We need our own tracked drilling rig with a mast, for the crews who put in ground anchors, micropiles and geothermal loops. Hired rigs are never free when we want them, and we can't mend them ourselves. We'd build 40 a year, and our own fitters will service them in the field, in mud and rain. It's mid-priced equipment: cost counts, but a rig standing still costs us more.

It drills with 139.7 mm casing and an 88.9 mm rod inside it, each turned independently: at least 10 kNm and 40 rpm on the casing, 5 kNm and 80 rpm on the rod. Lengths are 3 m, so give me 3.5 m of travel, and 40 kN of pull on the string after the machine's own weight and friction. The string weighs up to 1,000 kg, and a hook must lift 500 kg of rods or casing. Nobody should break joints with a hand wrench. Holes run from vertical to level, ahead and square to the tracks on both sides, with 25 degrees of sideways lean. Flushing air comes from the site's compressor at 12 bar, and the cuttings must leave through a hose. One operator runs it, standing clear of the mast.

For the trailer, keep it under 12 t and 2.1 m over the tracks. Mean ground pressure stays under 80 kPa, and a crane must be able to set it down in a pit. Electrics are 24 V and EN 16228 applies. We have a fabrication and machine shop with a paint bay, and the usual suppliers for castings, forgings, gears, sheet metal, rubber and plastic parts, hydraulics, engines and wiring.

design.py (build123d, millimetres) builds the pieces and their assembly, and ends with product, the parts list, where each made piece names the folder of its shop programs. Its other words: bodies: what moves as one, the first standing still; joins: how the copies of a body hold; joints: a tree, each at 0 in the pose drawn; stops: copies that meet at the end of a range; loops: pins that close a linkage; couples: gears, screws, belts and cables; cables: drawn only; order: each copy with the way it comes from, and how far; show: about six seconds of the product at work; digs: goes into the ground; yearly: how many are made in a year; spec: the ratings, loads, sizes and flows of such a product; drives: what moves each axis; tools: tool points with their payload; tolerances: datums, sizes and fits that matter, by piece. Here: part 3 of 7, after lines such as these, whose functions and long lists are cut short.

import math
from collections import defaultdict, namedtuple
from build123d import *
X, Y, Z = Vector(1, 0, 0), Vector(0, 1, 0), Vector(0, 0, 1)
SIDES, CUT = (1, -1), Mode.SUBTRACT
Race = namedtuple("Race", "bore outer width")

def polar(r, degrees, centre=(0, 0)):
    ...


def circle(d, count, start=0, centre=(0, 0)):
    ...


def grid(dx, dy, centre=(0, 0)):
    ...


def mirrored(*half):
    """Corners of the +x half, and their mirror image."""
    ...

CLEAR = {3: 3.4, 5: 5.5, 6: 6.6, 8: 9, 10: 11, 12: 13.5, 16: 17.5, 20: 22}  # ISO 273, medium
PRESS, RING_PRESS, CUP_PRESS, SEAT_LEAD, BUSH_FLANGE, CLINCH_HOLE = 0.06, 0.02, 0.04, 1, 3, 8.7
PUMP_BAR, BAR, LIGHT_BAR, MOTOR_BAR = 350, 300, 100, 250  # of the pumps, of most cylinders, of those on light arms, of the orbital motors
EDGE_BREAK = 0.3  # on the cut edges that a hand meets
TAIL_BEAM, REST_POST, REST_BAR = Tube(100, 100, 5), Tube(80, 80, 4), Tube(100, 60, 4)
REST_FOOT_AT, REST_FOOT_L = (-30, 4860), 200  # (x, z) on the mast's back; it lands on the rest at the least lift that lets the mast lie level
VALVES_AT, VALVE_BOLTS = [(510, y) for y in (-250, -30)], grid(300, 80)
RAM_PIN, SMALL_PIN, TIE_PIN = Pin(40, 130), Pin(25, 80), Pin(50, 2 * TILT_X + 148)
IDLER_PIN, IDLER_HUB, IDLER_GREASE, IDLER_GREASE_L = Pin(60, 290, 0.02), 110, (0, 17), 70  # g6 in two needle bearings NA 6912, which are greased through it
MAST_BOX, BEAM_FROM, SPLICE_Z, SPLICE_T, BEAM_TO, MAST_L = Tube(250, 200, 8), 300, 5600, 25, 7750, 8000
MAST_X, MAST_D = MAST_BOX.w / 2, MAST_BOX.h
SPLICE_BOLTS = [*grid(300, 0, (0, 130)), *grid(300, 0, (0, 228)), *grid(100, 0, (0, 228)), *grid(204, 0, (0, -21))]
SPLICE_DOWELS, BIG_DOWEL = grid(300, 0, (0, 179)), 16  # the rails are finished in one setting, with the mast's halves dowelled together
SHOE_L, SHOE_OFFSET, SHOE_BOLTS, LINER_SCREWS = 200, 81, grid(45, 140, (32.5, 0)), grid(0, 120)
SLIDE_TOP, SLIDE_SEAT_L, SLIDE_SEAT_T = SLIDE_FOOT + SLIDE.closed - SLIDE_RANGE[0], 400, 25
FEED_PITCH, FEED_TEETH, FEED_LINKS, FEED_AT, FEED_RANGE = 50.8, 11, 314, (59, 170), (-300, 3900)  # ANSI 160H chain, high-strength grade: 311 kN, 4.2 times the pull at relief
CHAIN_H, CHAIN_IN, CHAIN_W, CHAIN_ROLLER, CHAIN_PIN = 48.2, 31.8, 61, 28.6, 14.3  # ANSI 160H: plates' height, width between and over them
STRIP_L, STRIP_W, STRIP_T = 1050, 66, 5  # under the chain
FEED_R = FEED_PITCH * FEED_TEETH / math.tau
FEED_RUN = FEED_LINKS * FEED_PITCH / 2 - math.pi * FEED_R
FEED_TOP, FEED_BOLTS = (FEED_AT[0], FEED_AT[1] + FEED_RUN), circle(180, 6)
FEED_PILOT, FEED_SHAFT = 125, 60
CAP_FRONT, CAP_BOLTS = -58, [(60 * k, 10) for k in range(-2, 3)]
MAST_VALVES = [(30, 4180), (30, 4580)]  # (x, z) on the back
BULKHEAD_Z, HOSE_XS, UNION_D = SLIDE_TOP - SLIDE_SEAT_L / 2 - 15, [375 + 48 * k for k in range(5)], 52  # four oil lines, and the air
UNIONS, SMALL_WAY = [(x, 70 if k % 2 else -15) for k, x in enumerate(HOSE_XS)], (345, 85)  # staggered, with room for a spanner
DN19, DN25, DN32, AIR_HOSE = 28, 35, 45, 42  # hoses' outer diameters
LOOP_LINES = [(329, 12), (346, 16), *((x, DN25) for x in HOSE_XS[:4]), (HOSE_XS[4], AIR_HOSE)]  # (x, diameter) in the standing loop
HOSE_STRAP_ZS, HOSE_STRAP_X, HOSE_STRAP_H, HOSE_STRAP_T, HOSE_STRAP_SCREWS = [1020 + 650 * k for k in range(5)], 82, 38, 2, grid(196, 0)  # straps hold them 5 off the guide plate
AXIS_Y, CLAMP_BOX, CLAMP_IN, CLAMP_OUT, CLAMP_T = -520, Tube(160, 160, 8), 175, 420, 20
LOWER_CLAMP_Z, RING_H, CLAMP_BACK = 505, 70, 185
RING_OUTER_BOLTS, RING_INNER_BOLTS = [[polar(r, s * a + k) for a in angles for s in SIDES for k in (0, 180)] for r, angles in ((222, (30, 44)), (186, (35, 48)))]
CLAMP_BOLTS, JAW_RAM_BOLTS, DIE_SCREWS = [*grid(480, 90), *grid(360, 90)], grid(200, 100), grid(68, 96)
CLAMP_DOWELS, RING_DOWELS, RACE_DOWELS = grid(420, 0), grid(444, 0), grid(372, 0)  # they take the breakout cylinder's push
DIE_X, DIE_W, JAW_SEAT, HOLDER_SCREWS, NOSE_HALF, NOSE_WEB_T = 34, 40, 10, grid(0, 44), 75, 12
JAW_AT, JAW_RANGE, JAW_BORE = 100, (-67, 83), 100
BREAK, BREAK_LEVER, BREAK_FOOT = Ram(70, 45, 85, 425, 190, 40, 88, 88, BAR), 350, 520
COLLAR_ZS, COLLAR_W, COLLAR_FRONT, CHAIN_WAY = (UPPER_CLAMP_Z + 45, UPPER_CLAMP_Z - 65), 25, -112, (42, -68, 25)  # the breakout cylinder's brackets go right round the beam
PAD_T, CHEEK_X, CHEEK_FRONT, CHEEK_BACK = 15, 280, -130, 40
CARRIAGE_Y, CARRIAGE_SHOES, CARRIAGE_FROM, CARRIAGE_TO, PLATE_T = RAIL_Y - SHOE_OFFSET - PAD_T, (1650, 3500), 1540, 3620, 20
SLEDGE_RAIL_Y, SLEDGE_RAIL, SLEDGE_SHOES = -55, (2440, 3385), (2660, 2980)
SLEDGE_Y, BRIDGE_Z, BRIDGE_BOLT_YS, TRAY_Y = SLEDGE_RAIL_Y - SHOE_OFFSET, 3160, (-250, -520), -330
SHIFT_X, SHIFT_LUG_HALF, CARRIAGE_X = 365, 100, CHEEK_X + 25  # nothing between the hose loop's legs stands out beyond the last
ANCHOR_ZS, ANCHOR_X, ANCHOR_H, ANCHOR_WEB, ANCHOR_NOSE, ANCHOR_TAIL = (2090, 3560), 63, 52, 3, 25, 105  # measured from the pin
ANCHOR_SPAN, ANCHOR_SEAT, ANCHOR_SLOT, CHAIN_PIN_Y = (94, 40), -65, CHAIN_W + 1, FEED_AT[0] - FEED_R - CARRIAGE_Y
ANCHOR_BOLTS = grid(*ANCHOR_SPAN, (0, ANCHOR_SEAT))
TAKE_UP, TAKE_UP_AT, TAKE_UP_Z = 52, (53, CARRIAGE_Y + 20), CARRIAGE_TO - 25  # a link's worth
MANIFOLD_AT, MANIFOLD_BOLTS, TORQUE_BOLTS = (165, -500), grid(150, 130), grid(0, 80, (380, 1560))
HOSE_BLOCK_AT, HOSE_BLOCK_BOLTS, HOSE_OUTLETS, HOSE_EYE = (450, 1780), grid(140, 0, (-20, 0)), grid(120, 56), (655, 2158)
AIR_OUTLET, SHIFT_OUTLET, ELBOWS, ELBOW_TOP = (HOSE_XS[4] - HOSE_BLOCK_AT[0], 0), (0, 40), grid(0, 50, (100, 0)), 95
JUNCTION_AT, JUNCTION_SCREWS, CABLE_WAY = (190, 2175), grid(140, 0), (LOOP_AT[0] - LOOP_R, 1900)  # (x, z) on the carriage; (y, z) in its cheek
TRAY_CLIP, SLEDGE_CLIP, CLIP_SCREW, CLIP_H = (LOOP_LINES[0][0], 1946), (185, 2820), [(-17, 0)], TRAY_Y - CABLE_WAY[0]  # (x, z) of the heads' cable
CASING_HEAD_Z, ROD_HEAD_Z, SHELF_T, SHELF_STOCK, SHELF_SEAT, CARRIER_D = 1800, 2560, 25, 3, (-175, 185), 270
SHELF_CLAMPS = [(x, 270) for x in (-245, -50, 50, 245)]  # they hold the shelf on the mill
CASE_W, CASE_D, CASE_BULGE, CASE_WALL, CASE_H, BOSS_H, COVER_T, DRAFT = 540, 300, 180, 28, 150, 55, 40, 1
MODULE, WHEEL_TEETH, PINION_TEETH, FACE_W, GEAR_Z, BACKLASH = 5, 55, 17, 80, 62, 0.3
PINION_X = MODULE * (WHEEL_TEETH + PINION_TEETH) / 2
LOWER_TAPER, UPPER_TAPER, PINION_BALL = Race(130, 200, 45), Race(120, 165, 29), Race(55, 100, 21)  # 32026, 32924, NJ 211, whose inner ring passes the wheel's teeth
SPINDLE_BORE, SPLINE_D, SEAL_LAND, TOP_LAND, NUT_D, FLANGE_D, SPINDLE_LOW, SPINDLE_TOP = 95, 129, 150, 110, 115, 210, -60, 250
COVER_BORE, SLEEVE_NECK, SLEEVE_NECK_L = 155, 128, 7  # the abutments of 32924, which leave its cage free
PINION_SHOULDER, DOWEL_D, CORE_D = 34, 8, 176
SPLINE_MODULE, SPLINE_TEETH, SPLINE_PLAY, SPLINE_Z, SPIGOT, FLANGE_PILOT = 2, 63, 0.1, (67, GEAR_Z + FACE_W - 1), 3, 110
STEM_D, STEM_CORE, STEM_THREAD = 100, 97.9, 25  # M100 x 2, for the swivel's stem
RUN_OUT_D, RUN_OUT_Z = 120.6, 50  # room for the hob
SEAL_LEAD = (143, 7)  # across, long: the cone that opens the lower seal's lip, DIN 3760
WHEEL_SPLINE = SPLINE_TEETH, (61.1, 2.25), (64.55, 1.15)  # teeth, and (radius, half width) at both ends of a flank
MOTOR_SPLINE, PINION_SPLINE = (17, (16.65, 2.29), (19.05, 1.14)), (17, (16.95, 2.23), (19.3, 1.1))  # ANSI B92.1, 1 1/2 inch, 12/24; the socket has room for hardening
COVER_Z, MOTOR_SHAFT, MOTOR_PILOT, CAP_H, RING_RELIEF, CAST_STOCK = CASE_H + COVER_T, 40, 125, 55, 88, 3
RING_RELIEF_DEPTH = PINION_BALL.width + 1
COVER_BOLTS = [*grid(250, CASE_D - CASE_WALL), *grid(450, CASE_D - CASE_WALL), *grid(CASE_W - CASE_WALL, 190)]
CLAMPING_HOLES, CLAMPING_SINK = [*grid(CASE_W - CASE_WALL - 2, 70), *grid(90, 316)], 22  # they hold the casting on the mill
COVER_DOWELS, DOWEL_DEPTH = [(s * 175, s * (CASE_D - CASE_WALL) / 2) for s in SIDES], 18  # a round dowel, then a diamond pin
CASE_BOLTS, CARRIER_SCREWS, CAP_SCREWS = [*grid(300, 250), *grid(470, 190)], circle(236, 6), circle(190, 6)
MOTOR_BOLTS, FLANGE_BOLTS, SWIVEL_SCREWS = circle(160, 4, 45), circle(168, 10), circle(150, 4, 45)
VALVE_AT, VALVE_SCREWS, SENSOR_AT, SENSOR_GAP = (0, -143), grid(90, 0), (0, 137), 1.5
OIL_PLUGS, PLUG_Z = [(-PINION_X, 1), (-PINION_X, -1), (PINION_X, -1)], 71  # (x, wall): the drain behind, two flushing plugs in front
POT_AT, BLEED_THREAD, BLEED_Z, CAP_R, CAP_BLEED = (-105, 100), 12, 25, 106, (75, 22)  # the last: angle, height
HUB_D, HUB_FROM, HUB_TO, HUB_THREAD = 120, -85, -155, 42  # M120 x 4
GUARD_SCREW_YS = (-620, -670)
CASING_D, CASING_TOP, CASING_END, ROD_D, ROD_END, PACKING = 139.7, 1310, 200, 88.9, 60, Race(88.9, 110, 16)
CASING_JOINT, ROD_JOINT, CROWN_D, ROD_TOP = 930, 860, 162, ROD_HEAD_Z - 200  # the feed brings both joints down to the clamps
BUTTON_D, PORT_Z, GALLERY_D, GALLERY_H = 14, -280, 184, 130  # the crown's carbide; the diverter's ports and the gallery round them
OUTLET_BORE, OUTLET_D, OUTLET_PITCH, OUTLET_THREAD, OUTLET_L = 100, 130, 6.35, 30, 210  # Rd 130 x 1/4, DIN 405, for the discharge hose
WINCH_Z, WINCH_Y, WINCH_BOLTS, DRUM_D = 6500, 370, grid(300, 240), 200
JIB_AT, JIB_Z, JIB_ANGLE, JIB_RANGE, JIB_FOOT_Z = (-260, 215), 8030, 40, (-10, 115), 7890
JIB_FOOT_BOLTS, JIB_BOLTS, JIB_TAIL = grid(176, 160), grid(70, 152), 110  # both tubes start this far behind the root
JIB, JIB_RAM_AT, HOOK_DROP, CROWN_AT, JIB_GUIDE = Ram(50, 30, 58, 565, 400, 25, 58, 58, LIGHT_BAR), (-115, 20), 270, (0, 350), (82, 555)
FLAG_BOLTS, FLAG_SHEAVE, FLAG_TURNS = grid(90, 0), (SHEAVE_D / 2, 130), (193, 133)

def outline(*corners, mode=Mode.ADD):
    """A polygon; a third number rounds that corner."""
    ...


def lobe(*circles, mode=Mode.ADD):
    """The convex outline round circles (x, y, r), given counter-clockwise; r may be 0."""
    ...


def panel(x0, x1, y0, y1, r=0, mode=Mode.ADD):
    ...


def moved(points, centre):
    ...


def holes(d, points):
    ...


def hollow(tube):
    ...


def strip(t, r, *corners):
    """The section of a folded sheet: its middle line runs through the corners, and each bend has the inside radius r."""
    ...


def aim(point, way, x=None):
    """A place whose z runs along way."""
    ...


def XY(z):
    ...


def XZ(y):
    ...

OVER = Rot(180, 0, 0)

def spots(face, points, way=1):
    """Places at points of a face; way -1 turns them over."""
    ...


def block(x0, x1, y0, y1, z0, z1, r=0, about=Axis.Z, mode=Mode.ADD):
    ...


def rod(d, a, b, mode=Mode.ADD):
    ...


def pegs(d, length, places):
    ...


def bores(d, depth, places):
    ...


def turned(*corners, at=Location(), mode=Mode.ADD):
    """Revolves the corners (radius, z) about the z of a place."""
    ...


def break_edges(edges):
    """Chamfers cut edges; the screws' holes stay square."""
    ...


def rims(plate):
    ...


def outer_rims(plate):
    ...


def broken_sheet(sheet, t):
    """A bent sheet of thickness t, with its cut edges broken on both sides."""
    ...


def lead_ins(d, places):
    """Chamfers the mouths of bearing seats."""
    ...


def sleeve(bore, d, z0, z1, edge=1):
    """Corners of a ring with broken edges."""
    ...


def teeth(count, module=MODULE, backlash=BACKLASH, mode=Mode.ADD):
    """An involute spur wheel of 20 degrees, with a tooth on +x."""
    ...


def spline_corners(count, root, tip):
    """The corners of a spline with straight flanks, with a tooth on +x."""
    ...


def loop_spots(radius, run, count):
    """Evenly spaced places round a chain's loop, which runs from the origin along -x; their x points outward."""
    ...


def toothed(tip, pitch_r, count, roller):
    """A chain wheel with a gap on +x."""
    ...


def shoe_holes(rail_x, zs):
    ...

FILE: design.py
# Mast
def make_lower_beam():
    with BuildPart() as p:
        with BuildSketch():
            hollow(MAST_BOX)
        extrude(amount=SPLICE_Z - SPLICE_T - BEAM_FROM)
        break_edges(rims(p))
        bores(6, MAST_BOX.wall, spots(XZ(MAST_D / 2), [at for z in HOSE_STRAP_ZS for at in moved(HOSE_STRAP_SCREWS, (0, z - BEAM_FROM))], -1))
    return p.part


def make_hose_strap():
    with BuildPart() as p:
        with BuildSketch(Plane.XZ):
            x, foot, top = HOSE_STRAP_X, HOSE_STRAP_T / 2, HOSE_STRAP_H + HOSE_STRAP_T / 2
            strip(HOSE_STRAP_T, 3, *mirrored((x + 26, foot), (x, foot), (x, top)))
        extrude(amount=15, both=True)
        bores(CLEAR[6], HOSE_STRAP_T, spots(XY(HOSE_STRAP_T), HOSE_STRAP_SCREWS))
    return p.part


def make_upper_beam():
    with BuildPart() as p:
        with BuildSketch():
            hollow(MAST_BOX)
        extrude(amount=BEAM_TO - SPLICE_Z - SPLICE_T)
    return p.part


def make_splice_flange():
    with BuildPart() as p:
        with BuildSketch():
            outline(*mirrored((80, 3), (80, -40, 10), (MAST_X, -40, 10), (MAST_X, 98), (178, 98, 10), (178, 256, 10)))
            panel(-90, 90, 30, 186, 10, CUT)
            holes(CLEAR[16], SPLICE_BOLTS)
            holes(BIG_DOWEL, SPLICE_DOWELS)
        extrude(amount=SPLICE_T)
        break_edges(rims(p))
    return p.part


MOUNT_Y = AXIS_Y + CLAMP_BACK + 25


def make_foot_cheek():
    with BuildPart() as p:
        with BuildSketch():
            outline((-60, 0), (215, 0), (215, COLLAR_ZS[1]), (-60, COLLAR_ZS[1]), (-60, 660, 40), (MOUNT_Y + 20, LOWER_CLAMP_Z + NOSE_HALF), (MOUNT_Y + 20, LOWER_CLAMP_Z - NOSE_HALF), (-60, 150, 40))
            holes(FEED_PILOT, [FEED_AT])
            holes(16, moved(FEED_BOLTS, FEED_AT))
        extrude(amount=20)
        break_edges(rims(p))
    return p.part


def make_nose_web():
    """Two of them close the foot's cheeks to a box behind the clamps; the chain runs between their legs."""
    with BuildPart() as p:
        with BuildSketch():
            outline(*mirrored((MAST_X, MOUNT_Y + 20), (MAST_X, 0), (CHAIN_WAY[0], 0), CHAIN_WAY))
        extrude(amount=NOSE_WEB_T)
    return p.part


def make_mast_foot():
    with BuildPart() as p:
        with BuildSketch():
            outline(*mirrored((190, -110, 30), (190, 235, 30)))
            holes(60, [(0, 65)])
        extrude(amount=25)
        break_edges(rims(p))
    return p.part


def make_clamp_mount():
    with BuildPart() as p:
        with BuildSketch():
            RectangleRounded(550, 170, 10)
            holes(CLEAR[20], CLAMP_BOLTS)
            holes(BIG_DOWEL, CLAMP_DOWELS)
        extrude(amount=20)
        break_edges(rims(p))
    return p.part


def make_breakout_bracket():
    """A collar that is welded to all four walls of the beam, so that they take the cylinder's push in shear."""
    with BuildPart() as p:
        with BuildSketch():
            x, pin = MAST_X + COLLAR_W, (BREAK_FOOT, AXIS_Y + BREAK_LEVER)
            panel(-x, x + 15, COLLAR_FRONT, MAST_D + COLLAR_W, 15)
            lobe((x, COLLAR_FRONT, 0), (*pin, 48), (x, MAST_D + 10, 0))
            with Locations((0, MAST_D / 2)):
                RectangleRounded(MAST_BOX.w + 0.4, MAST_BOX.h + 0.4, 2 * MAST_BOX.wall, mode=CUT)
            panel(-CHAIN_WAY[0], CHAIN_WAY[0], CHAIN_WAY[1], MAST_D / 2, CHAIN_WAY[2], CUT)
            lobe((255, -5, 60), (385, -90, 22), mode=CUT)
            holes(RAM_PIN.d, [pin])
        extrude(amount=20)
        break_edges(rims(p))
    return p.part


def make_rest_foot():
    with BuildPart() as p:
        with BuildSketch():
            hollow(TAIL_BEAM)
        extrude(amount=REST_FOOT_L)
    return p.part


def make_rest_sole():
    with BuildPart() as p:
        with BuildSketch():
            RectangleRounded(TAIL_BEAM.w + 16, TAIL_BEAM.h + 16, 12)
        extrude(amount=10)
    return p.part


def make_slide_seat():
    with BuildPart() as p:
        with BuildSketch():
            RectangleRounded(156, SLIDE_SEAT_L, 8)
        extrude(amount=SLIDE_SEAT_T)
        break_edges(rims(p))
    return p.part


def make_slide_strap():
    """Ties the slide's seat into the beam's back wall, in line with the cylinder, and carries the lower valve bank."""
    with BuildPart() as p:
        with BuildSketch():
            x, z = MAST_VALVES[0]
            low = SLIDE_TOP - SLIDE_SEAT_L / 2
            outline((15, low, 8), (MAST_X, low, 8), (MAST_X, z + 170, 8), (x - 60, z + 170, 8), (x - 60, low + 100, 8))  # the cut corner lets the feed's hose by
            holes(10, [(x + across, z + run) for run, across in VALVE_BOLTS])
        extrude(amount=20)
        break_edges(rims(p))
    return p.part


def make_wear_strip():
    with BuildPart() as p:
        with BuildSketch():
            panel(-STRIP_W / 2, STRIP_W / 2, 0, STRIP_L - 2)
        extrude(amount=STRIP_T)
        break_edges(rims(p))
    return p.part


def make_hose_bulkhead():
    """Reaches out between the carriage's cheek and the slide cylinder."""
    with BuildPart() as p:
        with BuildSketch():
            outline((MAST_X, 100), (242, 100, 10), (255, 50, 10), (312, 50, 10), (330, -60, 15), (612, -60, 15), (612, 40, 30), (550, 120, 30), (400, 134), (268, 134, 10), (250, 184, 15), (MAST_X, 184))
            holes(UNION_D + 1, UNIONS)
            holes(44, [SMALL_WAY])
        extrude(amount=15)
        break_edges(rims(p))
    return p.part


def make_bulkhead_union():
    with BuildPart() as p:
        with BuildSketch(Plane.XY.offset(15)):
            RegularPolygon(32.5, 6, major_radius=False)
        extrude(amount=17)
        rod(UNION_D, (0, 0, -55), (0, 0, 85))
        rod(32, (0, 0, -55), (0, 0, 85), CUT)
    return p.part


def make_head_cheek():
    with BuildPart() as p:
        with BuildSketch():
            outline((-45, 7710, 20), (70, 7605), (200, 7605), (330, 7770, 20), (330, MAST_L), (-45, MAST_L))
            holes(IDLER_PIN.d, [FEED_TOP])
            holes(16, moved(JIB_FOOT_BOLTS, (JIB_AT[1], JIB_FOOT_Z)))
        extrude(amount=20)
        chamfer(rims(p), EDGE_BREAK)  # the threads' mouths too: on the side away from the jib they stay open
    return p.part


def make_rail_stop():
    with BuildPart() as p:
        with BuildSketch():
            panel(0, 75, -30, 60, 5)
        extrude(amount=25)
    return p.part


def make_mast_cap():
    with BuildPart() as p:
        with BuildSketch():
            panel(-MAST_X - 30, MAST_X + 30, CAP_FRONT, 420, 10)
            holes(36, [CROWN_AT])
            holes(12, moved([(y, x) for x, y in FLAG_BOLTS], CROWN_AT))
        extrude(amount=20)
        break_edges(rims(p))
        bores(10, 20, spots(XZ(CAP_FRONT), CAP_BOLTS))
    return p.part


def make_chain_guard():
    with BuildPart() as p:
        with BuildSketch():
            panel(-MAST_X - 22, MAST_X + 22, -90, 24, 8)
            holes(CLEAR[10], CAP_BOLTS)
        extrude(amount=6)
    return p.part


def make_valve_seat():
    with BuildPart() as p:
        with BuildSketch():
            RectangleRounded(340, 120, 10)
            holes(10, VALVE_BOLTS)
        extrude(amount=20)
        break_edges(rims(p))
    return p.part


def make_winch_seat():
    with BuildPart() as p:
        with BuildSketch():
            RectangleRounded(360, 300, 15)
            holes(16, WINCH_BOLTS)
        extrude(amount=20)
        break_edges(rims(p))
    return p.part


def make_feed_chain():
    """Lies in XY round the drive sprocket at the origin. It ends at the carriage's two anchors; it is drawn closed and standing, its plates as two bands with rollers along the runs only, and without the pins' ends, which stand 3 out"""
    with BuildPart() as p:
        with BuildSketch(Plane.XY.offset(CHAIN_IN / 2), Plane.XY.offset(-CHAIN_W / 2)):
            with Locations((-FEED_RUN / 2, 0)):
                SlotCenterToCenter(FEED_RUN, 2 * FEED_R + CHAIN_H)
                SlotCenterToCenter(FEED_RUN, 2 * FEED_R - CHAIN_H, mode=CUT)
        extrude(amount=(CHAIN_W - CHAIN_IN) / 2)
        pegs(CHAIN_ROLLER, CHAIN_IN, [at * XY(-CHAIN_IN / 2) for at in loop_spots(FEED_R, FEED_RUN, FEED_LINKS) if -FEED_RUN + 80 < at.position.X < -80])
    return p.part


def make_chain_wheel(hub, half, bore):
    with BuildPart() as p:
        with BuildSketch():
            toothed(FEED_R + 13, FEED_R, FEED_TEETH, CHAIN_ROLLER + 0.05)
        extrude(amount=15, both=True)
        rod(2 * FEED_R - CHAIN_H - 0.1, (0, 0, -30), (0, 0, 30))
        rod(hub, (0, 0, -half), (0, 0, half))
        rod(bore, (0, 0, -half), (0, 0, half), CUT)
    return p.part


def make_feed_sprocket():
    with BuildPart() as p:
        add(make_chain_wheel(100, MAST_X - 1, FEED_SHAFT))
        block(0, 34.4, -9, 9, -MAST_X, MAST_X, mode=CUT)
        rod(FEED_SHAFT + 0.4, (0, 0, -80), (0, 0, 80), CUT)  # only the hub's ends grip; the key takes the torque
    return p.part


def make_feed_idler():
    return make_chain_wheel(IDLER_HUB, MAST_X - 0.5, IDLER_PIN.d)


FEED_DRIVE = "planetary gearbox 12:1 with an orbital motor of 200 cm3, a spring brake and a CAN encoder, 6 kNm"


def make_feed_motor():
    with BuildPart() as p:
        turned((30.05, -18), (FEED_PILOT / 2 - 0.1, -18), (FEED_PILOT / 2 - 0.1, 0), (108, 0), (108, 20), (74, 20), (74, 190), (64, 200), (64, 250), (0, 250), (0, 61), (30.05, 61))
        block(-52, 52, -52, 52, 250, 390, 15)
        pegs(58, 50, [XY(390)])  # encoder
        bores(CLEAR[16], 20, spots(XY(20), FEED_BOLTS))
    return p.part


def make_feed_shaft():
    with BuildPart() as p:
        rod(FEED_SHAFT + RING_PRESS, (0, 0, 60), (0, 0, -2 * MAST_X - 75))
        block(0, 34, -9, 9, -2 * MAST_X - 10, -30)
    return p.part


def make_feed_bearing():
    with BuildPart() as p:
        turned((30.03, -18), (FEED_PILOT / 2 - 0.1, -18), (FEED_PILOT / 2 - 0.1, 0), (108, 0), (108, 20), (68, 20), (62, 45), (30.03, 45))
        bores(CLEAR[16], 20, spots(XY(20), FEED_BOLTS))
    return p.part


# Clamps
def make_clamp_deck():
    with BuildPart() as p:
        with BuildSketch():
            outline(*mirrored((150, -225, 30), (300, -95), (CLAMP_OUT - 10, -95, 8), (CLAMP_OUT - 10, 95, 8), (300, 95), (300, CLAMP_BACK + 22)))
            holes(332, [(0, 0)])
            holes(CLEAR[12], RING_OUTER_BOLTS + RING_INNER_BOLTS)
            holes(BIG_DOWEL, RING_DOWELS + RACE_DOWELS)
        extrude(amount=CLAMP_T)
        break_edges(rims(p))
    return p.part


def make_clamp_box():
    with BuildPart() as p:
        with BuildSketch():
            hollow(CLAMP_BOX)
        extrude(amount=CLAMP_OUT - CLAMP_IN)
    return p.part


def make_clamp_end():
    with BuildPart() as p:
        with BuildSketch():
            RectangleRounded(240, CLAMP_BOX.h + 16, 12)
            RectangleRounded(142, 134, 6, mode=CUT)
            holes(16, JAW_RAM_BOLTS)
        extrude(amount=20)
    return p.part


def make_clamp_back():
    with BuildPart() as p:
        with BuildSketch():
            Rectangle(580, CLAMP_BOX.h)
            holes(20, CLAMP_BOLTS)
            holes(BIG_DOWEL, CLAMP_DOWELS)
        extrude(amount=25)
        break_edges(rims(p))
    return p.part


def make_clamp_web():
    with BuildPart() as p:
        with BuildSketch():
            panel(CLAMP_BOX.w / 2, CLAMP_BACK, -CLAMP_BOX.h / 2, CLAMP_BOX.h / 2)
        extrude(amount=20)
    return p.part


JAW_RAM = f"clamping cylinder {JAW_BORE} x {JAW_RANGE[1] - JAW_RANGE[0]} with a guided ram and a check valve, {BAR} bar"


def make_jaw_barrel():
    with BuildPart() as p:
        block(-120, 120, -75, 75, -20, 0, 12)
        block(-70, 70, -66, 66, 0, 220, 20)
        pegs(26, 14, spots(XY(-20), grid(70, 0), -1))
        rod(JAW_BORE, (0, 0, 0), (0, 0, 220), CUT)
        block(0, JAW_BORE / 2 + 6, -8.1, 8.1, 0, 216, mode=CUT)
        bores(CLEAR[16], 20, spots(XY(0), JAW_RAM_BOLTS))
    return p.part


def make_jaw_ram():
    with BuildPart() as p:
        rod(JAW_BORE - 0.1, (0, 0, 0), (0, 0, -232))
        block(0, JAW_BORE / 2 + 5.9, -8, 8, -232, -166)
        bores(12, 25, spots(XY(0), HOLDER_SCREWS))
    return p.part

def make_jaw_holder():
    """The dies lie in two slots and the ram in a socket, so that no screw is in shear."""
    with BuildPart() as p:
        top = 25 + JAW_SEAT
        block(-70, 70, -62, 62, -JAW_SEAT, top)
        with BuildSketch(Plane.XY.offset(top)):
            with Locations(*grid(2 * DIE_X, 0)):
                Rectangle(DIE_W + 0.1, 124)
        extrude(amount=-JAW_SEAT, mode=CUT)
        bores(JAW_BORE, JAW_SEAT, [XY(-JAW_SEAT) * OVER])
        bores(20, JAW_SEAT, spots(XY(top), HOLDER_SCREWS))
        bores(CLEAR[12], 25, spots(XY(25), HOLDER_SCREWS))
        bores(CLEAR[8], 25, spots(XY(25), DIE_SCREWS))
        bores(15, JAW_SEAT, spots(XY(0), DIE_SCREWS))
    return p.part


DIE_HOLES = spots(XY(0), [p for p in DIE_SCREWS if p[0] > 0], -1)


def make_jaw_die():
    with BuildPart() as p:
        with BuildSketch(Plane.XZ):
            outline((DIE_X + DIE_W / 2, 0), *((DIE_X + DIE_W / 2 - 4 * k, 30 - 1.5 * k - 3 * (k % 2)) for k in range(11)), (DIE_X - DIE_W / 2, 0))
        extrude(amount=60, both=True)
        bores(8, 15, DIE_HOLES)
    return p.part


RING = "ball slewing ring 340 x 480, with dowel holes"


def make_clamp_ring():
    with BuildPart() as p:
        turned((204.05, 0), (240, 0), (240, RING_H - 6), (204.05, RING_H - 6), (204.05, 42), (211, 35), (204.05, 28))
        bores(12, 25, spots(XY(0), RING_OUTER_BOLTS, -1))
        bores(BIG_DOWEL, 21, spots(XY(0), RING_DOWELS, -1))
    return p.part


def make_clamp_race():
    with BuildPart() as p:
        turned((170, 6), (204, 6), (204, 28.1), (210.9, 35), (204, 41.9), (204, RING_H), (170, RING_H))
        bores(12, 25, spots(XY(RING_H), RING_INNER_BOLTS))
        bores(BIG_DOWEL, 21, spots(XY(RING_H), RACE_DOWELS))
    return p.part


# Carriage and sledge
def make_carriage_plate():
    with BuildPart() as p:
        with BuildSketch():
            panel(-CHEEK_X, CHEEK_X, CARRIAGE_FROM, 2240)
            holes(CLEAR[16], shoe_holes(MAST_X, CARRIAGE_SHOES[:1]) + [(x, ANCHOR_ZS[0] - z) for x, z in ANCHOR_BOLTS])
            panel(-110, 110, 1870, 2040, 60, CUT)
            holes(6, moved(JUNCTION_SCREWS, JUNCTION_AT))
        extrude(amount=PLATE_T)
        break_edges(rims(p))
    return p.part


def make_carriage_top():
    with BuildPart() as p:
        with BuildSketch():
            panel(-CHEEK_X, CHEEK_X, SLEDGE_RAIL[1] + 5, CARRIAGE_TO)
            holes(CLEAR[16], shoe_holes(MAST_X, CARRIAGE_SHOES[1:]))
            with Locations(*grid(ANCHOR_SPAN[0], 0, (0, ANCHOR_ZS[1] + ANCHOR_SEAT - TAKE_UP / 2))):
                SlotCenterToCenter(ANCHOR_SPAN[1] + TAKE_UP, CLEAR[16], rotation=90, mode=CUT)
        extrude(amount=PLATE_T)
        break_edges(rims(p))
    return p.part


def make_shoe_pad():
    """Sets the carriage off the mast's face, clear of the chain."""
    with BuildPart() as p:
        with BuildSketch():
            panel(-12, 77, -SHOE_L / 2, SHOE_L / 2, 8)
            holes(CLEAR[16], SHOE_BOLTS)
        extrude(amount=PAD_T)
    return p.part


def make_carriage_end():
    with BuildPart() as p:
        with BuildSketch():
            outline(*mirrored((215, CARRIAGE_Y), (CARRIAGE_X, CARRIAGE_Y, 4), (CARRIAGE_X, -135, 15), (200, -190, 40)))
            holes(40, grid(480, 0, (0, -105)))
        extrude(amount=20)
        break_edges(rims(p))
    return p.part


KEEPERS = [aim((side * ANCHOR_X, CHAIN_PIN_Y, -18), X * side) for side in SIDES]  # a screwed cap laps over each end of the pin


def make_chain_anchor():
    """A clevis for the chain's end link; the chain's next pin lies beyond its nose."""
    with BuildPart() as p:
        block(-ANCHOR_X, ANCHOR_X, 0, ANCHOR_H, -ANCHOR_TAIL, ANCHOR_NOSE)
        block(-ANCHOR_SLOT / 2, ANCHOR_SLOT / 2, ANCHOR_WEB, ANCHOR_H, -ANCHOR_TAIL, ANCHOR_NOSE, mode=CUT)
        bores(16, 27, spots(XZ(0), ANCHOR_BOLTS))
        bores(10, 20, KEEPERS)
        rod(CHAIN_PIN, (-ANCHOR_X, CHAIN_PIN_Y, 0), (ANCHOR_X, CHAIN_PIN_Y, 0), CUT)
    return p.part


def make_chain_pin():
    """One pin runs through clevis and end link; as the chain is drawn standing, only its two ends are drawn"""
    with BuildPart() as p:
        r, end = (CHAIN_PIN + CUP_PRESS) / 2, ANCHOR_SLOT / 2 - ANCHOR_X
        turned((0, 0), (r, 0), (r, end + 1), (r - 0.5, end), (0, end))
    return p.part


def make_take_up_block():
    with BuildPart() as p:
        with BuildSketch():
            Rectangle(34, 40)
            holes(16, [(0, 0)])
        extrude(amount=25)
    return p.part


def make_head_shelf(base):
    """Seat and bore are cut after welding, from the shoes' faces; the bore centres the head by its seal carrier."""
    with BuildPart() as p:
        with BuildSketch():
            panel(-CHEEK_X, CHEEK_X, SHELF_SEAT[0], base - AXIS_Y)
            holes(CARRIER_D, [(0, 0)])
            holes(CLEAR[16], CASE_BOLTS)
            holes(CLEAR[8], SHELF_CLAMPS)
            holes(110, grid(300, 0, (0, (base - AXIS_Y + CASE_BULGE) / 2)))
        extrude(amount=SHELF_T + SHELF_STOCK)
        block(-CHEEK_X, CHEEK_X, *SHELF_SEAT, SHELF_T, SHELF_T + SHELF_STOCK, mode=CUT)
    return p.part


def make_lower_shelf():
    with BuildPart() as p:
        add(make_head_shelf(CARRIAGE_Y - PLATE_T))
        bores(8, 16, [aim((side * CHEEK_X, y - AXIS_Y, SHELF_T / 2), side * X) for side in SIDES for y in GUARD_SCREW_YS])
    return p.part


def make_upper_shelf():
    """Its front edge follows the housing's bulge."""
    with BuildPart() as p:
        add(make_head_shelf(SLEDGE_Y - PLATE_T))
        with BuildSketch():
            panel(-CHEEK_X, CHEEK_X, SHELF_SEAT[0], -CASE_D / 2)
            add(case_outline(), mode=CUT)
        extrude(amount=SHELF_T, mode=CUT)
        break_edges(e for e in outer_rims(p) if abs(e.center().Y - SHELF_SEAT[1]) > 1)
    return p.part


def make_cheek(*nose):
    with BuildPart() as p:
        with BuildSketch():
            back = (-10, CARRIAGE_FROM, 10), (CHEEK_BACK, 1950), (CHEEK_BACK, 3050), (-40, CARRIAGE_TO, 10)
            front = (CHEEK_FRONT, CARRIAGE_TO), (CHEEK_FRONT, 2330, 120), (-220, 2240, 60), (-290, 2240, 30), *nose, (-350, CARRIAGE_FROM, 30)
            outline(*back, *front)
            holes(70, [(-190, 1680), (-190, 1940), CABLE_WAY])
        extrude(amount=20)
        break_edges(rims(p))
    return p.part


def make_carriage_cheek():
    return make_cheek((-560, 1850, 30), (-560, 1740, 30))


def make_left_cheek():
    """Its fuller nose carries the left shift cylinder"""
    return make_cheek((-575, 2110, 30), (-575, 1740, 30))


def make_sledge_plate():
    with BuildPart() as p:
        with BuildSketch():
            panel(-CARRIAGE_X, CARRIAGE_X, ROD_HEAD_Z - 60, BRIDGE_Z, 10)
            holes(CLEAR[16], shoe_holes(-CHEEK_X, SLEDGE_SHOES))
            panel(-150, 150, 2700, 3080, 60, CUT)
            holes(6, moved(CLIP_SCREW, SLEDGE_CLIP))
        extrude(amount=PLATE_T)
        break_edges(rims(p))
    return p.part


def make_sledge_cheek():
    with BuildPart() as p:
        base = SLEDGE_Y - PLATE_T
        with BuildSketch():
            outline((base, ROD_HEAD_Z - 45), (base, BRIDGE_Z), (-560, BRIDGE_Z), (-590, 2800, 60), (-590, ROD_HEAD_Z - 45, 30))
            panel(-500, -320, 2830, 3060, 50, CUT)
        extrude(amount=20)
        break_edges(rims(p))
        bores(10, 20, [aim((y, BRIDGE_Z, 10), Y) for y in BRIDGE_BOLT_YS])
    return p.part


def make_valve_bridge():
    with BuildPart() as p:
        with BuildSketch():
            panel(-CARRIAGE_X, CARRIAGE_X, -600, -220, 20)
            holes(CLEAR[10], [(side * (CHEEK_X + 10), y) for side in SIDES for y in BRIDGE_BOLT_YS])
            holes(10, [p for side in SIDES for p in moved(MANIFOLD_BOLTS, (side * MANIFOLD_AT[0], MANIFOLD_AT[1]))])
            holes(100, [(0, AXIS_Y)])
            panel(-220, 220, -380, -270, 40, CUT)
        extrude(amount=15)
        break_edges(rims(p))
    return p.part


def make_head_manifold():
    with BuildPart() as p:
        block(-90, 90, -80, 80, 0, 15, 8)
        block(-58, 58, -80, 80, 15, 150, 8)
        pegs(36, 45, spots(XY(150), grid(60, 90)))
        pegs(34, 40, spots(XZ(-80), grid(56, 60, (0, 85))))
        for x, y in ELBOWS:
            block(58, x + 20, y - 20, y + 20, 25, 65, 8, Axis.Y)
        pegs(36, ELBOW_TOP - 65, spots(XY(65), ELBOWS))
        bores(CLEAR[10], 15, spots(XY(15), MANIFOLD_BOLTS))
    return p.part


def bent_hose_tray():
    with BuildPart() as p:
        with BuildSketch(Plane.YZ.offset(CHEEK_X + 20)):
            strip(6, 8, (TRAY_Y + 3, 1960), (TRAY_Y + 3, 1470), (TRAY_Y + 110, 1470))
        extrude(amount=310)
        bores(52, 6, spots(XZ(TRAY_Y), moved([AIR_OUTLET], HOSE_BLOCK_AT)))
        bores(6, 6, spots(XZ(TRAY_Y), moved(CLIP_SCREW, TRAY_CLIP)))
        bores(CLEAR[12], 6, spots(XZ(TRAY_Y), TORQUE_BOLTS + moved(HOSE_BLOCK_BOLTS, HOSE_BLOCK_AT)))
    return p.part


def make_hose_tray():
    return broken_sheet(bent_hose_tray(), 6)


def make_hose_horn():
    with BuildPart() as p:
        with BuildSketch():
            outline((520, 1870), (575, 1870, 10), (745, 2070, 30), (715, 2230, 30), (608, 2200, 10), (615, 2095, 10), (680, 2110, 10), (685, 2075, 10), (520, 1935))
            holes(56, [HOSE_EYE])
        extrude(amount=12)
        break_edges(rims(p))
    return p.part


HOSE_BLOCK_HOLES = spots(XY(0), HOSE_BLOCK_BOLTS, -1)


def make_hose_block():
    """Every hose of the standing loop ends on its top."""
    with BuildPart() as p:
        block(-125, 150, -60, 60, 0, 60, 6)
        for way, lines in ((1, LOOP_LINES[1:]), (-1, LOOP_LINES[2:-1])):
            for x, d in lines:
                pegs(d + 2, 55, [aim((x - HOSE_BLOCK_AT[0], way * 60, 32), way * Y)])
        pegs(38, 25, spots(XY(60), HOSE_OUTLETS))
        pegs(18, 25, spots(XY(60), [SHIFT_OUTLET]))
        pegs(AIR_HOSE + 2, 25, spots(XY(0), [AIR_OUTLET], -1))
        bores(12, 25, HOSE_BLOCK_HOLES)
    return p.part


def make_junction_box():
    with BuildPart() as p:
        block(-78, 78, -15, 15, 0, 3, 6)
        block(-60, 60, -45, 45, 0, 55, 8)
        pegs(22, 20, spots(XZ(-45), grid(80, 0, (0, 30))))
        pegs(15, 15, spots(XY(55), grid(60, 0)))
        bores(CLEAR[6], 3, spots(XY(3), JUNCTION_SCREWS))
    return p.part


def make_cable_clip():
    with BuildPart() as p:
        block(-24, 0, -8, 8, 0, 3, 3)
        block(-8, 8, -8, 8, 0, CLIP_H + 9, 2, Axis.Y)
        rod(LOOP_LINES[0][1], (0, -8, CLIP_H), (0, 8, CLIP_H), CUT)
        bores(CLEAR[6], 3, spots(XY(3), CLIP_SCREW))
    return p.part


def make_clamp_bar():
    """Its two halves are drawn as one"""
    with BuildPart() as p:
        with BuildSketch():
            panel(LOOP_LINES[0][0] - 8, LOOP_LINES[-1][0] + 35, -28, 28, 8)
            for x, d in LOOP_LINES:
                holes(d, [(x, 0)])
        extrude(amount=15, both=True)
        pegs(11, 5, spots(XZ(-28), [(x + 23, 0) for x in HOSE_XS[:4]]) + spots(XZ(28), [(x + 23, 0) for x in HOSE_XS[:4]], -1))
    return p.part


# Rotary heads
def case_outline(inset=0):
    """A rounded rectangle, blended into the bulge round the wheel."""
    with BuildSketch(mode=Mode.PRIVATE) as plan:
        RectangleRounded(CASE_W - 2 * inset, CASE_D - 2 * inset, 50 - inset)
        Circle(CASE_BULGE - inset)
        fillet([v for v in plan.vertices() if 50 < abs(v.X) < CASE_BULGE], 30 + inset)
    return plan.sketch


def case_body():
    """The housing's outside as cast, with stock on its two faces. It parts at the rim, and draws toward the floor."""
    with BuildPart() as p:
        extrude(XY(CASE_H + CAST_STOCK) * case_outline(), -CASE_H - 2 * CAST_STOCK, taper=DRAFT)
    return p.part


def case_room():
    """What the core leaves open."""
    with BuildPart() as p:
        extrude(XY(CASE_H + CAST_STOCK) * case_outline(CASE_WALL), BOSS_H - CASE_H - CAST_STOCK, taper=DRAFT)
        fillet(p.edges().group_by(Axis.Z)[0], 6)
        turned((0, -CAST_STOCK), (CORE_D / 2, -CAST_STOCK), (CORE_D / 2 + 2, BOSS_H), (0, BOSS_H))
    return p.part


PLUG_SEATS = [aim((x, wall * (CASE_D / 2 - 2), PLUG_Z), Y * wall) for x, wall in OIL_PLUGS]


def make_head_housing():
    with BuildPart() as p:
        add(case_body())
        add(case_room(), mode=CUT)
        split(bisect_by=Plane.XY)
        split(bisect_by=Plane.XY.offset(CASE_H), keep=Keep.BOTTOM)
        bores(LOWER_TAPER.outer - CUP_PRESS, LOWER_TAPER.width + SPIGOT, [OVER])
        bores(18, CASE_WALL + 10, [seat * XY(5) for seat in PLUG_SEATS])
        bores(PINION_BALL.outer - RING_PRESS, PINION_BALL.width, spots(XY(BOSS_H), grid(2 * PINION_X, 0)))
        bores(RING_RELIEF, RING_RELIEF_DEPTH, spots(XY(BOSS_H), grid(2 * PINION_X, 0)))
        lead_ins(LOWER_TAPER.outer, [OVER])
        lead_ins(PINION_BALL.outer, spots(XY(BOSS_H), grid(2 * PINION_X, 0)))
        bores(12, 24, spots(XY(CASE_H), COVER_BOLTS) + spots(XY(0), CARRIER_SCREWS, -1))
        bores(DOWEL_D, DOWEL_DEPTH, spots(XY(CASE_H), COVER_DOWELS))
        bores(16, 29, spots(XY(0), CASE_BOLTS, -1))
        sunk = [(0, 0), (10, 0), (10, CLAMPING_SINK), (4.5, CLAMPING_SINK + 3.3)]
        for at in CLAMPING_HOLES:
            turned(*sunk, *((r, CASE_H - z) for r, z in reversed(sunk)), at=Pos(*at), mode=CUT)
    return p.part


COVER_BLEEDS = [aim((side * CASE_W / 2, 0, BLEED_Z), X * side) for side in SIDES]
CAP_BLEEDS = [Rot(0, 0, CAP_BLEED[0]) * aim((CAP_R, 0, CAP_BLEED[1]), X)]
COVER_BLEED_L, CAP_BLEED_L = 52, 34


def bleed_holes(depth, places):
    bores(6.8, depth, places)
    bores(8, BLEED_THREAD, places)


def make_head_cover():
    with BuildPart() as p:
        with BuildSketch():
            add(case_outline())
            holes(CLEAR[12], COVER_BOLTS)
            holes(DOWEL_D, COVER_DOWELS)
            holes(COVER_BORE, [(0, 0)])
            holes(RING_RELIEF, grid(2 * PINION_X, 0))
            holes(18, [SENSOR_AT, POT_AT])
        extrude(amount=COVER_T)
        break_edges(outer_rims(p))
        bores(UPPER_TAPER.outer - CUP_PRESS, UPPER_TAPER.width + SPIGOT, [XY(COVER_T)])
        bores(MOTOR_PILOT, 8, spots(XY(COVER_T), grid(2 * PINION_X, 0)))
        bores(PINION_BALL.outer - RING_PRESS, PINION_BALL.width, spots(XY(0), grid(2 * PINION_X, 0), -1))
        lead_ins(UPPER_TAPER.outer, [XY(COVER_T)])
        lead_ins(PINION_BALL.outer, spots(XY(0), grid(2 * PINION_X, 0), -1))
        bores(12, 22, spots(XY(COVER_T), [p for at in grid(2 * PINION_X, 0) for p in moved(MOTOR_BOLTS, at)]))
        bores(10, 20, spots(XY(COVER_T), CAP_SCREWS + moved(VALVE_SCREWS, VALVE_AT)))
        bleed_holes(COVER_BLEED_L, COVER_BLEEDS)
    return p.part


CONE_TOP, NUT_Z = SPIGOT + LOWER_TAPER.width, COVER_Z - SPIGOT
BORE_R, CONE_R = SPINDLE_BORE / 2, (LOWER_TAPER.bore + CUP_PRESS) / 2
SPINDLE_BLANK = [
    (FLANGE_PILOT / 2 + 1, SPINDLE_LOW), (FLANGE_D / 2 - 1, SPINDLE_LOW), (FLANGE_D / 2, SPINDLE_LOW + 1), (FLANGE_D / 2, -30), (SEAL_LAND / 2, -30), (SEAL_LAND / 2, SPIGOT - SEAL_LEAD[1]), (SEAL_LEAD[0] / 2, SPIGOT), (CONE_R, SPIGOT), (CONE_R, CONE_TOP - 2), (SPLINE_D / 2, CONE_TOP - 1),
    (SPLINE_D / 2, SPLINE_Z[1]), (UPPER_TAPER.bore / 2, SPLINE_Z[1]), (UPPER_TAPER.bore / 2, NUT_Z - 9), (NUT_D / 2, NUT_Z - 7), (NUT_D / 2, COVER_Z + 26), (TOP_LAND / 2, COVER_Z + 29), (TOP_LAND / 2, SPINDLE_TOP - 3),
    (TOP_LAND / 2 - 1.5, SPINDLE_TOP), (STEM_D / 2, SPINDLE_TOP), (STEM_CORE / 2, SPINDLE_TOP - 1), (STEM_CORE / 2, SPINDLE_TOP - STEM_THREAD - 6), (BORE_R, SPINDLE_TOP - STEM_THREAD - 10),
    (BORE_R, SPINDLE_LOW + 5), (FLANGE_PILOT / 2, SPINDLE_LOW + 5), (FLANGE_PILOT / 2, SPINDLE_LOW + 1),
]


def make_spindle():
    with BuildPart() as p:
        turned(*SPINDLE_BLANK)
        turned(*((d / 2, z) for d, z in ((RUN_OUT_D, RUN_OUT_Z), (SEAL_LAND, RUN_OUT_Z), (SEAL_LAND, SPLINE_Z[0]), (RUN_OUT_D, SPLINE_Z[0]))), mode=CUT)
        with BuildSketch(Plane.XY.offset(SPLINE_Z[0])):
            Circle(SPLINE_D / 2 + 1)
            teeth(SPLINE_TEETH, SPLINE_MODULE, SPLINE_PLAY, CUT)
        extrude(amount=SPLINE_Z[1] - SPLINE_Z[0], mode=CUT)
        bores(16, 30, spots(XY(-30), FLANGE_BOLTS))
        bores(STEM_D, STEM_THREAD, [XY(SPINDLE_TOP)])
    return p.part


def make_gear_wheel():
    with BuildPart() as p:
        with BuildSketch():
            teeth(WHEEL_TEETH)
            outline(*spline_corners(*WHEEL_SPLINE), mode=CUT)
            holes(25, circle(200, 6, 30))
        extrude(amount=FACE_W)
    return p.part


PINION_LOW, PINION_TOP = BOSS_H - PINION_BALL.width, CASE_H + PINION_BALL.width
JOURNAL = (PINION_BALL.bore + RING_PRESS) / 2
HUB_R, HUB_LOW, HUB_TOP, HUB_MOUTH = PINION_SPLINE[1][0] - 0.2, 104, 168, 41  # the mouth clears the round of the motor's shaft
PINION_BLANK = [(MOTOR_SHAFT / 2, PINION_LOW), (JOURNAL - 1, PINION_LOW), (JOURNAL, PINION_LOW + 1), (JOURNAL, BOSS_H), (PINION_SHOULDER, BOSS_H), (PINION_SHOULDER, CASE_H), (JOURNAL, CASE_H), (JOURNAL, PINION_TOP - 1), (JOURNAL - 1, PINION_TOP),
                (HUB_MOUTH / 2, PINION_TOP), (HUB_MOUTH / 2, HUB_TOP), (HUB_R, HUB_TOP), (HUB_R, HUB_LOW), (MOTOR_SHAFT / 2, HUB_LOW)]


def make_pinion():
    with BuildPart() as p:
        with BuildSketch(Plane.XY.offset(GEAR_Z - 2)):
            teeth(PINION_TEETH)
            holes(MOTOR_SHAFT, [(0, 0)])
        extrude(amount=FACE_W + 4)
        turned(*PINION_BLANK)
        with BuildSketch(Plane.XY.offset(HUB_LOW)):
            outline(*spline_corners(*PINION_SPLINE))
        extrude(amount=PINION_TOP - HUB_LOW, mode=CUT)
    return p.part


PRELOAD_SLEEVE = Race(UPPER_TAPER.bore + 0.2, 134, NUT_Z - UPPER_TAPER.width - GEAR_Z - FACE_W)


def preload_corners(stock=0):
    """The sleeve's section, with stock on both faces: its foot bears on the wheel, and its neck on the upper cone."""
    bore, d, length = PRELOAD_SLEEVE
    foot, neck = (sleeve(bore, across, -stock, length + stock, 0.5 + stock) for across in (d, SLEEVE_NECK))
    step, cone = length - SLEEVE_NECK_L, (d - SLEEVE_NECK) / 2
    return [*foot[:3], (d / 2, step - cone), (SLEEVE_NECK / 2, step), *neck[3:]]


def make_preload_sleeve():
    """Turned 0.8 too long. The head is built once with it and its end play is measured; then it is ground to leave 0 to 0.05."""
    with BuildPart() as p:
        turned(*preload_corners())
    return p.part


def make_wheel_spacer():
    with BuildPart() as p:
        turned(*sleeve(SPLINE_D + 0.2, 142, 0, GEAR_Z - CONE_TOP, 0.5))
    return p.part


def make_spindle_nut():
    with BuildPart() as p:
        turned((NUT_D / 2, 0), (67, 0), (75, 5), (75, 21), (NUT_D / 2, 21))
        with PolarLocations(75, 4):
            Box(10, 12, 50, mode=CUT)
        bores(8, 4, [aim((*polar(66, 45), 21), Z)])  # the locking screw's socket
    return p.part


def make_seal_carrier():
    with BuildPart() as p:
        r = CARRIER_D / 2 - 0.05
        turned((77, -25), (r - 1, -25), (r, -24), (r, 0), (LOWER_TAPER.outer / 2 - 0.05, 0), (LOWER_TAPER.outer / 2 - 0.05, SPIGOT - 0.2), (90, SPIGOT - 0.2), (90, -15), (77, -15))
        bores(CLEAR[12], 25, spots(XY(0), CARRIER_SCREWS))
    return p.part


def make_spindle_cap():
    with BuildPart() as p:
        turned((78, 0.2 - SPIGOT), (UPPER_TAPER.outer / 2 - 0.05, 0.2 - SPIGOT), (UPPER_TAPER.outer / 2 - 0.05, 0), (CAP_R, 0), (CAP_R, CAP_H - 1), (CAP_R - 1, CAP_H), (57, CAP_H), (57, CAP_H - 8), (65, CAP_H - 8), (65, 30), (78, 30))
        bores(CLEAR[10], CAP_H, spots(XY(CAP_H), CAP_SCREWS))
        bores(8, 14, spots(XY(CAP_H), SWIVEL_SCREWS))
        bleed_holes(CAP_BLEED_L, CAP_BLEEDS)
    return p.part


def make_drive_flange():
    with BuildPart() as p:
        a, b = SPINDLE_BORE / 2, HUB_D / 2
        turned((a + 1, HUB_TO), (b - 3, HUB_TO), (b, HUB_TO + 3), (b, HUB_FROM - 20), (b + 8, HUB_FROM - 20), (b + 8, HUB_FROM), (FLANGE_D / 2, HUB_FROM), (FLANGE_D / 2, SPINDLE_LOW - 1), (FLANGE_D / 2 - 1, SPINDLE_LOW),
               (FLANGE_PILOT / 2 - 0.025, SPINDLE_LOW), (FLANGE_PILOT / 2 - 0.025, SPINDLE_LOW + 4), (a + 1, SPINDLE_LOW + 4), (a, SPINDLE_LOW + 3), (a, HUB_TO + 1))
        bores(CLEAR[16], 25, spots(XY(SPINDLE_LOW), FLANGE_BOLTS))
    return p.part


def make_orbital_motor(length):
    """Square flange, pilot 125, four holes on 160."""
    with BuildPart() as p:
        block(-71, 71, -71, 71, 0, 18, 14)
        turned((0, -7), (MOTOR_PILOT / 2 - 0.03, -7), (MOTOR_PILOT / 2 - 0.03, 0), (58, 0), (58, 70), (66, 80), (66, length - 60), (0, length - 60))
        block(-45, 45, -66, 66, length - 60, length, 12)
        pegs(32, 30, spots(XY(length), grid(0, 70)))
        rod(MOTOR_SHAFT + 0.1, (0, 0, -7), (0, 0, 61), CUT)
        rod(60.2, (0, 0, 19.9), (0, 0, 40.1), CUT)
        bores(CLEAR[12], 18, spots(XY(18), MOTOR_BOLTS))
    return p.part


def make_motor_shaft():
    with BuildPart() as p:
        with BuildSketch(Plane.XY.offset(-82)):
            outline(*spline_corners(*MOTOR_SPLINE))
        extrude(amount=62)
        rod(MOTOR_SHAFT - 0.02, (0, 0, 60), (0, 0, -20))
        rod(60, (0, 0, 20), (0, 0, 40))
    return p.part


CASING_MOTOR, ROD_MOTOR = f"orbital motor 630 cm3, 1900 N m at {MOTOR_BAR} bar", f"orbital motor 315 cm3, 950 N m at {MOTOR_BAR} bar"


def make_speed_valve():
    with BuildPart() as p:
        block(-58, 58, -30, 30, 0, 15, 5)
        block(-30, 30, -30, 30, 15, 110)
        block(-65, 65, -35, 30, 110, 290, 8)
        bores(CLEAR[10], 15, spots(XY(15), VALVE_SCREWS))
    return p.part


def make_speed_sensor():
    with BuildPart() as p:
        tip = GEAR_Z + FACE_W + SENSOR_GAP - COVER_Z
        turned((0, tip), (9, tip), (9, 0), (13, 0), (13, 8), (7, 8), (7, 35), (0, 35))
    return p.part


def make_oil_pot():
    with BuildPart() as p:
        turned((6, -18), (9, -18), (9, 0), (14, 0), (14, 32), (35, 40), (35, 170), (20, 174), (20, 186), (0, 186), (0, 168), (33, 168), (33, 42), (6, 32))
        block(-8, 8, 34, 38, 55, 155, 6, Axis.Y)  # window
    return p.part


def make_bleed_plug():
    with BuildPart() as p:
        turned((0, -8), (4, -8), (4, 0), (2, 0), (2, -4), (0, -4))
    return p.part


def make_drain_plug():
    with BuildPart() as p:
        turned((0, -18), (9, -18), (9, 0), (4, 0), (4, -6), (0, -6))
    return p.part


SWIVEL = "flushing swivel 3 inch, 25 bar: body with guide bearing and packing, stem M100 x 2 with O-ring"


def make_flushing_swivel():
    """It centres itself on the stem before its screws are tightened. What the packing lets by leaves through the weep holes."""
    with BuildPart() as p:
        turned((56, 0), (84, 0), (84, 15), (62, 15), (62, 150), (70, 150), (70, 200), (45, 225), (30, 225), (30, 290), (22, 290), (22, 142), (35, 142), (35, 40), (56, 40))
        rod(76, (-26, -30, 175), (-95, -110, 175))
        bores(CLEAR[8], 15, spots(XY(15), SWIVEL_SCREWS))
        rod(12, (0, -62, 30), (0, 62, 30), CUT)
    return p.part


def make_swivel_stem():
    """Its O-ring, which lies in the nose under the thread, isn't drawn"""
    with BuildPart() as p:
        r, end, nose = STEM_D / 2, 3 - STEM_THREAD, BORE_R - 0.05
        turned((22, -55), (nose - 1, -55), (nose, -52), (nose, end), (r, end), (r, 0), (54, 0), (54, 15), (34.95, 15), (34.95, 135), (22, 135))
    return p.part


SUB_TOP = HUB_FROM - 20


def make_saver_sub():
    with BuildPart() as p:
        turned((HUB_D / 2 + 0.5, SUB_TOP), (72, SUB_TOP), (72, -180), (50, -215), (50, -260), (35, -260), (35, -200), (25, -200), (25, HUB_TO - 2), (HUB_D / 2, HUB_TO - 2), (HUB_D / 2, HUB_TO + HUB_THREAD), (HUB_D / 2 + 0.5, HUB_TO + HUB_THREAD))
    return p.part


DIVERTER = "cuttings diverter for 140 casing, outlet DN100"
CASING_SEAT = CASING_TOP - CASING_HEAD_Z


def make_diverter_mandrel():
    with BuildPart() as p:
        turned((HUB_D / 2 + 0.5, SUB_TOP), (85, SUB_TOP), (85, -159.5), (75, -159.5), (75, -420.5), (128, -420.5), (128, -455), (112, -485), (88, -495), (88, CASING_SEAT - 40), (65, CASING_SEAT - 40), (65, CASING_SEAT), (58, CASING_SEAT), (58, HUB_TO - 30), (BORE_R, HUB_TO - 30), (BORE_R, HUB_TO - PACKING.width), (PACKING.outer / 2, HUB_TO - PACKING.width), (PACKING.outer / 2, HUB_TO - 2), (HUB_D / 2, HUB_TO - 2), (HUB_D / 2, HUB_TO + HUB_THREAD), (HUB_D / 2 + 0.5, HUB_TO + HUB_THREAD))
        bores(80, 40, [aim((s * 76, 0, PORT_Z), s * X) for s in SIDES])
    return p.part


TORQUE_HOLES = spots(Pos(0, -AXIS_Y, -CASING_HEAD_Z) * XZ(TRAY_Y), TORQUE_BOLTS, -1)
OUTLET = aim((0, 0, PORT_Z), (-0.8, -0.6, 0), Z)
OUTLET_MOUTH = OUTLET * XY(OUTLET_L)


def make_diverter_body():
    """A gallery runs round the mandrel, so that its ports are open to the outlet at every angle."""
    with BuildPart() as p:
        start = OUTLET_L - OUTLET_THREAD
        turned((0, 0), (61, 0), (61, start), (OUTLET_D / 2, start), (OUTLET_D / 2, OUTLET_L), (0, OUTLET_L), at=OUTLET)
        turned((0, 0), (38, 0), (38, 190), (52, 190), (52, 260), (40, 260), (40, 420), (0, 420), at=aim((0, 0, -230), X))
        block(350, 410, -30, TRAY_Y - AXIS_Y, -300, -180, 10, Axis.Y)
        turned((0, -160), (92, -160), (102, -175), (102, -385), (142, -385), (142, -420), (0, -420))
        bores(OUTLET_BORE, OUTLET_L, [OUTLET_MOUTH])
        bores(GALLERY_D, GALLERY_H, [XY(PORT_Z + GALLERY_H / 2)])
        rod(150.1, (0, 0, -160), (0, 0, -420), CUT)
        bores(12, 25, TORQUE_HOLES)
    return p.part


def make_outlet_cap():
    """Shuts the outlet on the road. For drilling it is screwed off, and the site's discharge hose takes its place."""
    with BuildPart() as p:
        turned((0, 0), (OUTLET_D / 2, 0), (OUTLET_D / 2, -OUTLET_THREAD), (80, -OUTLET_THREAD), (80, 5), (70, 18), (0, 22))
        with PolarLocations(80, 6, 30):
            Box(12, 12, 2 * OUTLET_THREAD, mode=CUT)  # for a hook spanner
    return p.part


def make_casing_sub():
    with BuildPart() as p:
        r, end = CASING_D / 2, CASING_JOINT - CASING_TOP
        turned((58, 0), (65, 0), (65, -40), (r, -40), (r, end + 55), (r + 7, end + 45), (r + 7, end), (65, end), (65, end + 40), (58, end + 40))
    return p.part


def make_casing():
    with BuildPart() as p:
        r, end = CASING_D / 2, CASING_END - CASING_JOINT
        turned((58, 40), (65, 40), (65, 0), (r + 7, 0), (r + 7, -55), (r, -65), (r, end), (65, end), (65, end + 40), (60, end + 40), (60, -50), (58, -20))
    return p.part


def make_casing_crown():
    """Its gauge buttons stand 3 out of the steel, and cut 4 a side over the casing's collars."""
    with BuildPart() as p:
        r = CROWN_D / 2 - 3
        turned((58, 40), (65, 40), (65, 0), (CASING_D / 2, 0), (r, -25), (r, -55), (58, -55))
        with Locations(*spots(XY(-53), circle(CROWN_D - BUTTON_D, 8, 10) + circle(117 + BUTTON_D, 8, 32.5))):
            Sphere(BUTTON_D / 2)
    return p.part


def make_drive_rod():
    with BuildPart() as p:
        r, end = ROD_D / 2, ROD_JOINT - ROD_TOP
        turned((25, -2), (35, -2), (35, -60), (r, -60), (r, end), (35, end), (35, end + 60), (25, end + 60))
    return p.part


def make_drill_rod():
    with BuildPart() as p:
        r, end = ROD_D / 2, ROD_END - ROD_JOINT
        turned((25, 58), (35, 58), (35, 0), (r, 0), (r, end + 90), (56, end + 70), (56, end + 10), (46, end), (25, end))
    return p.part
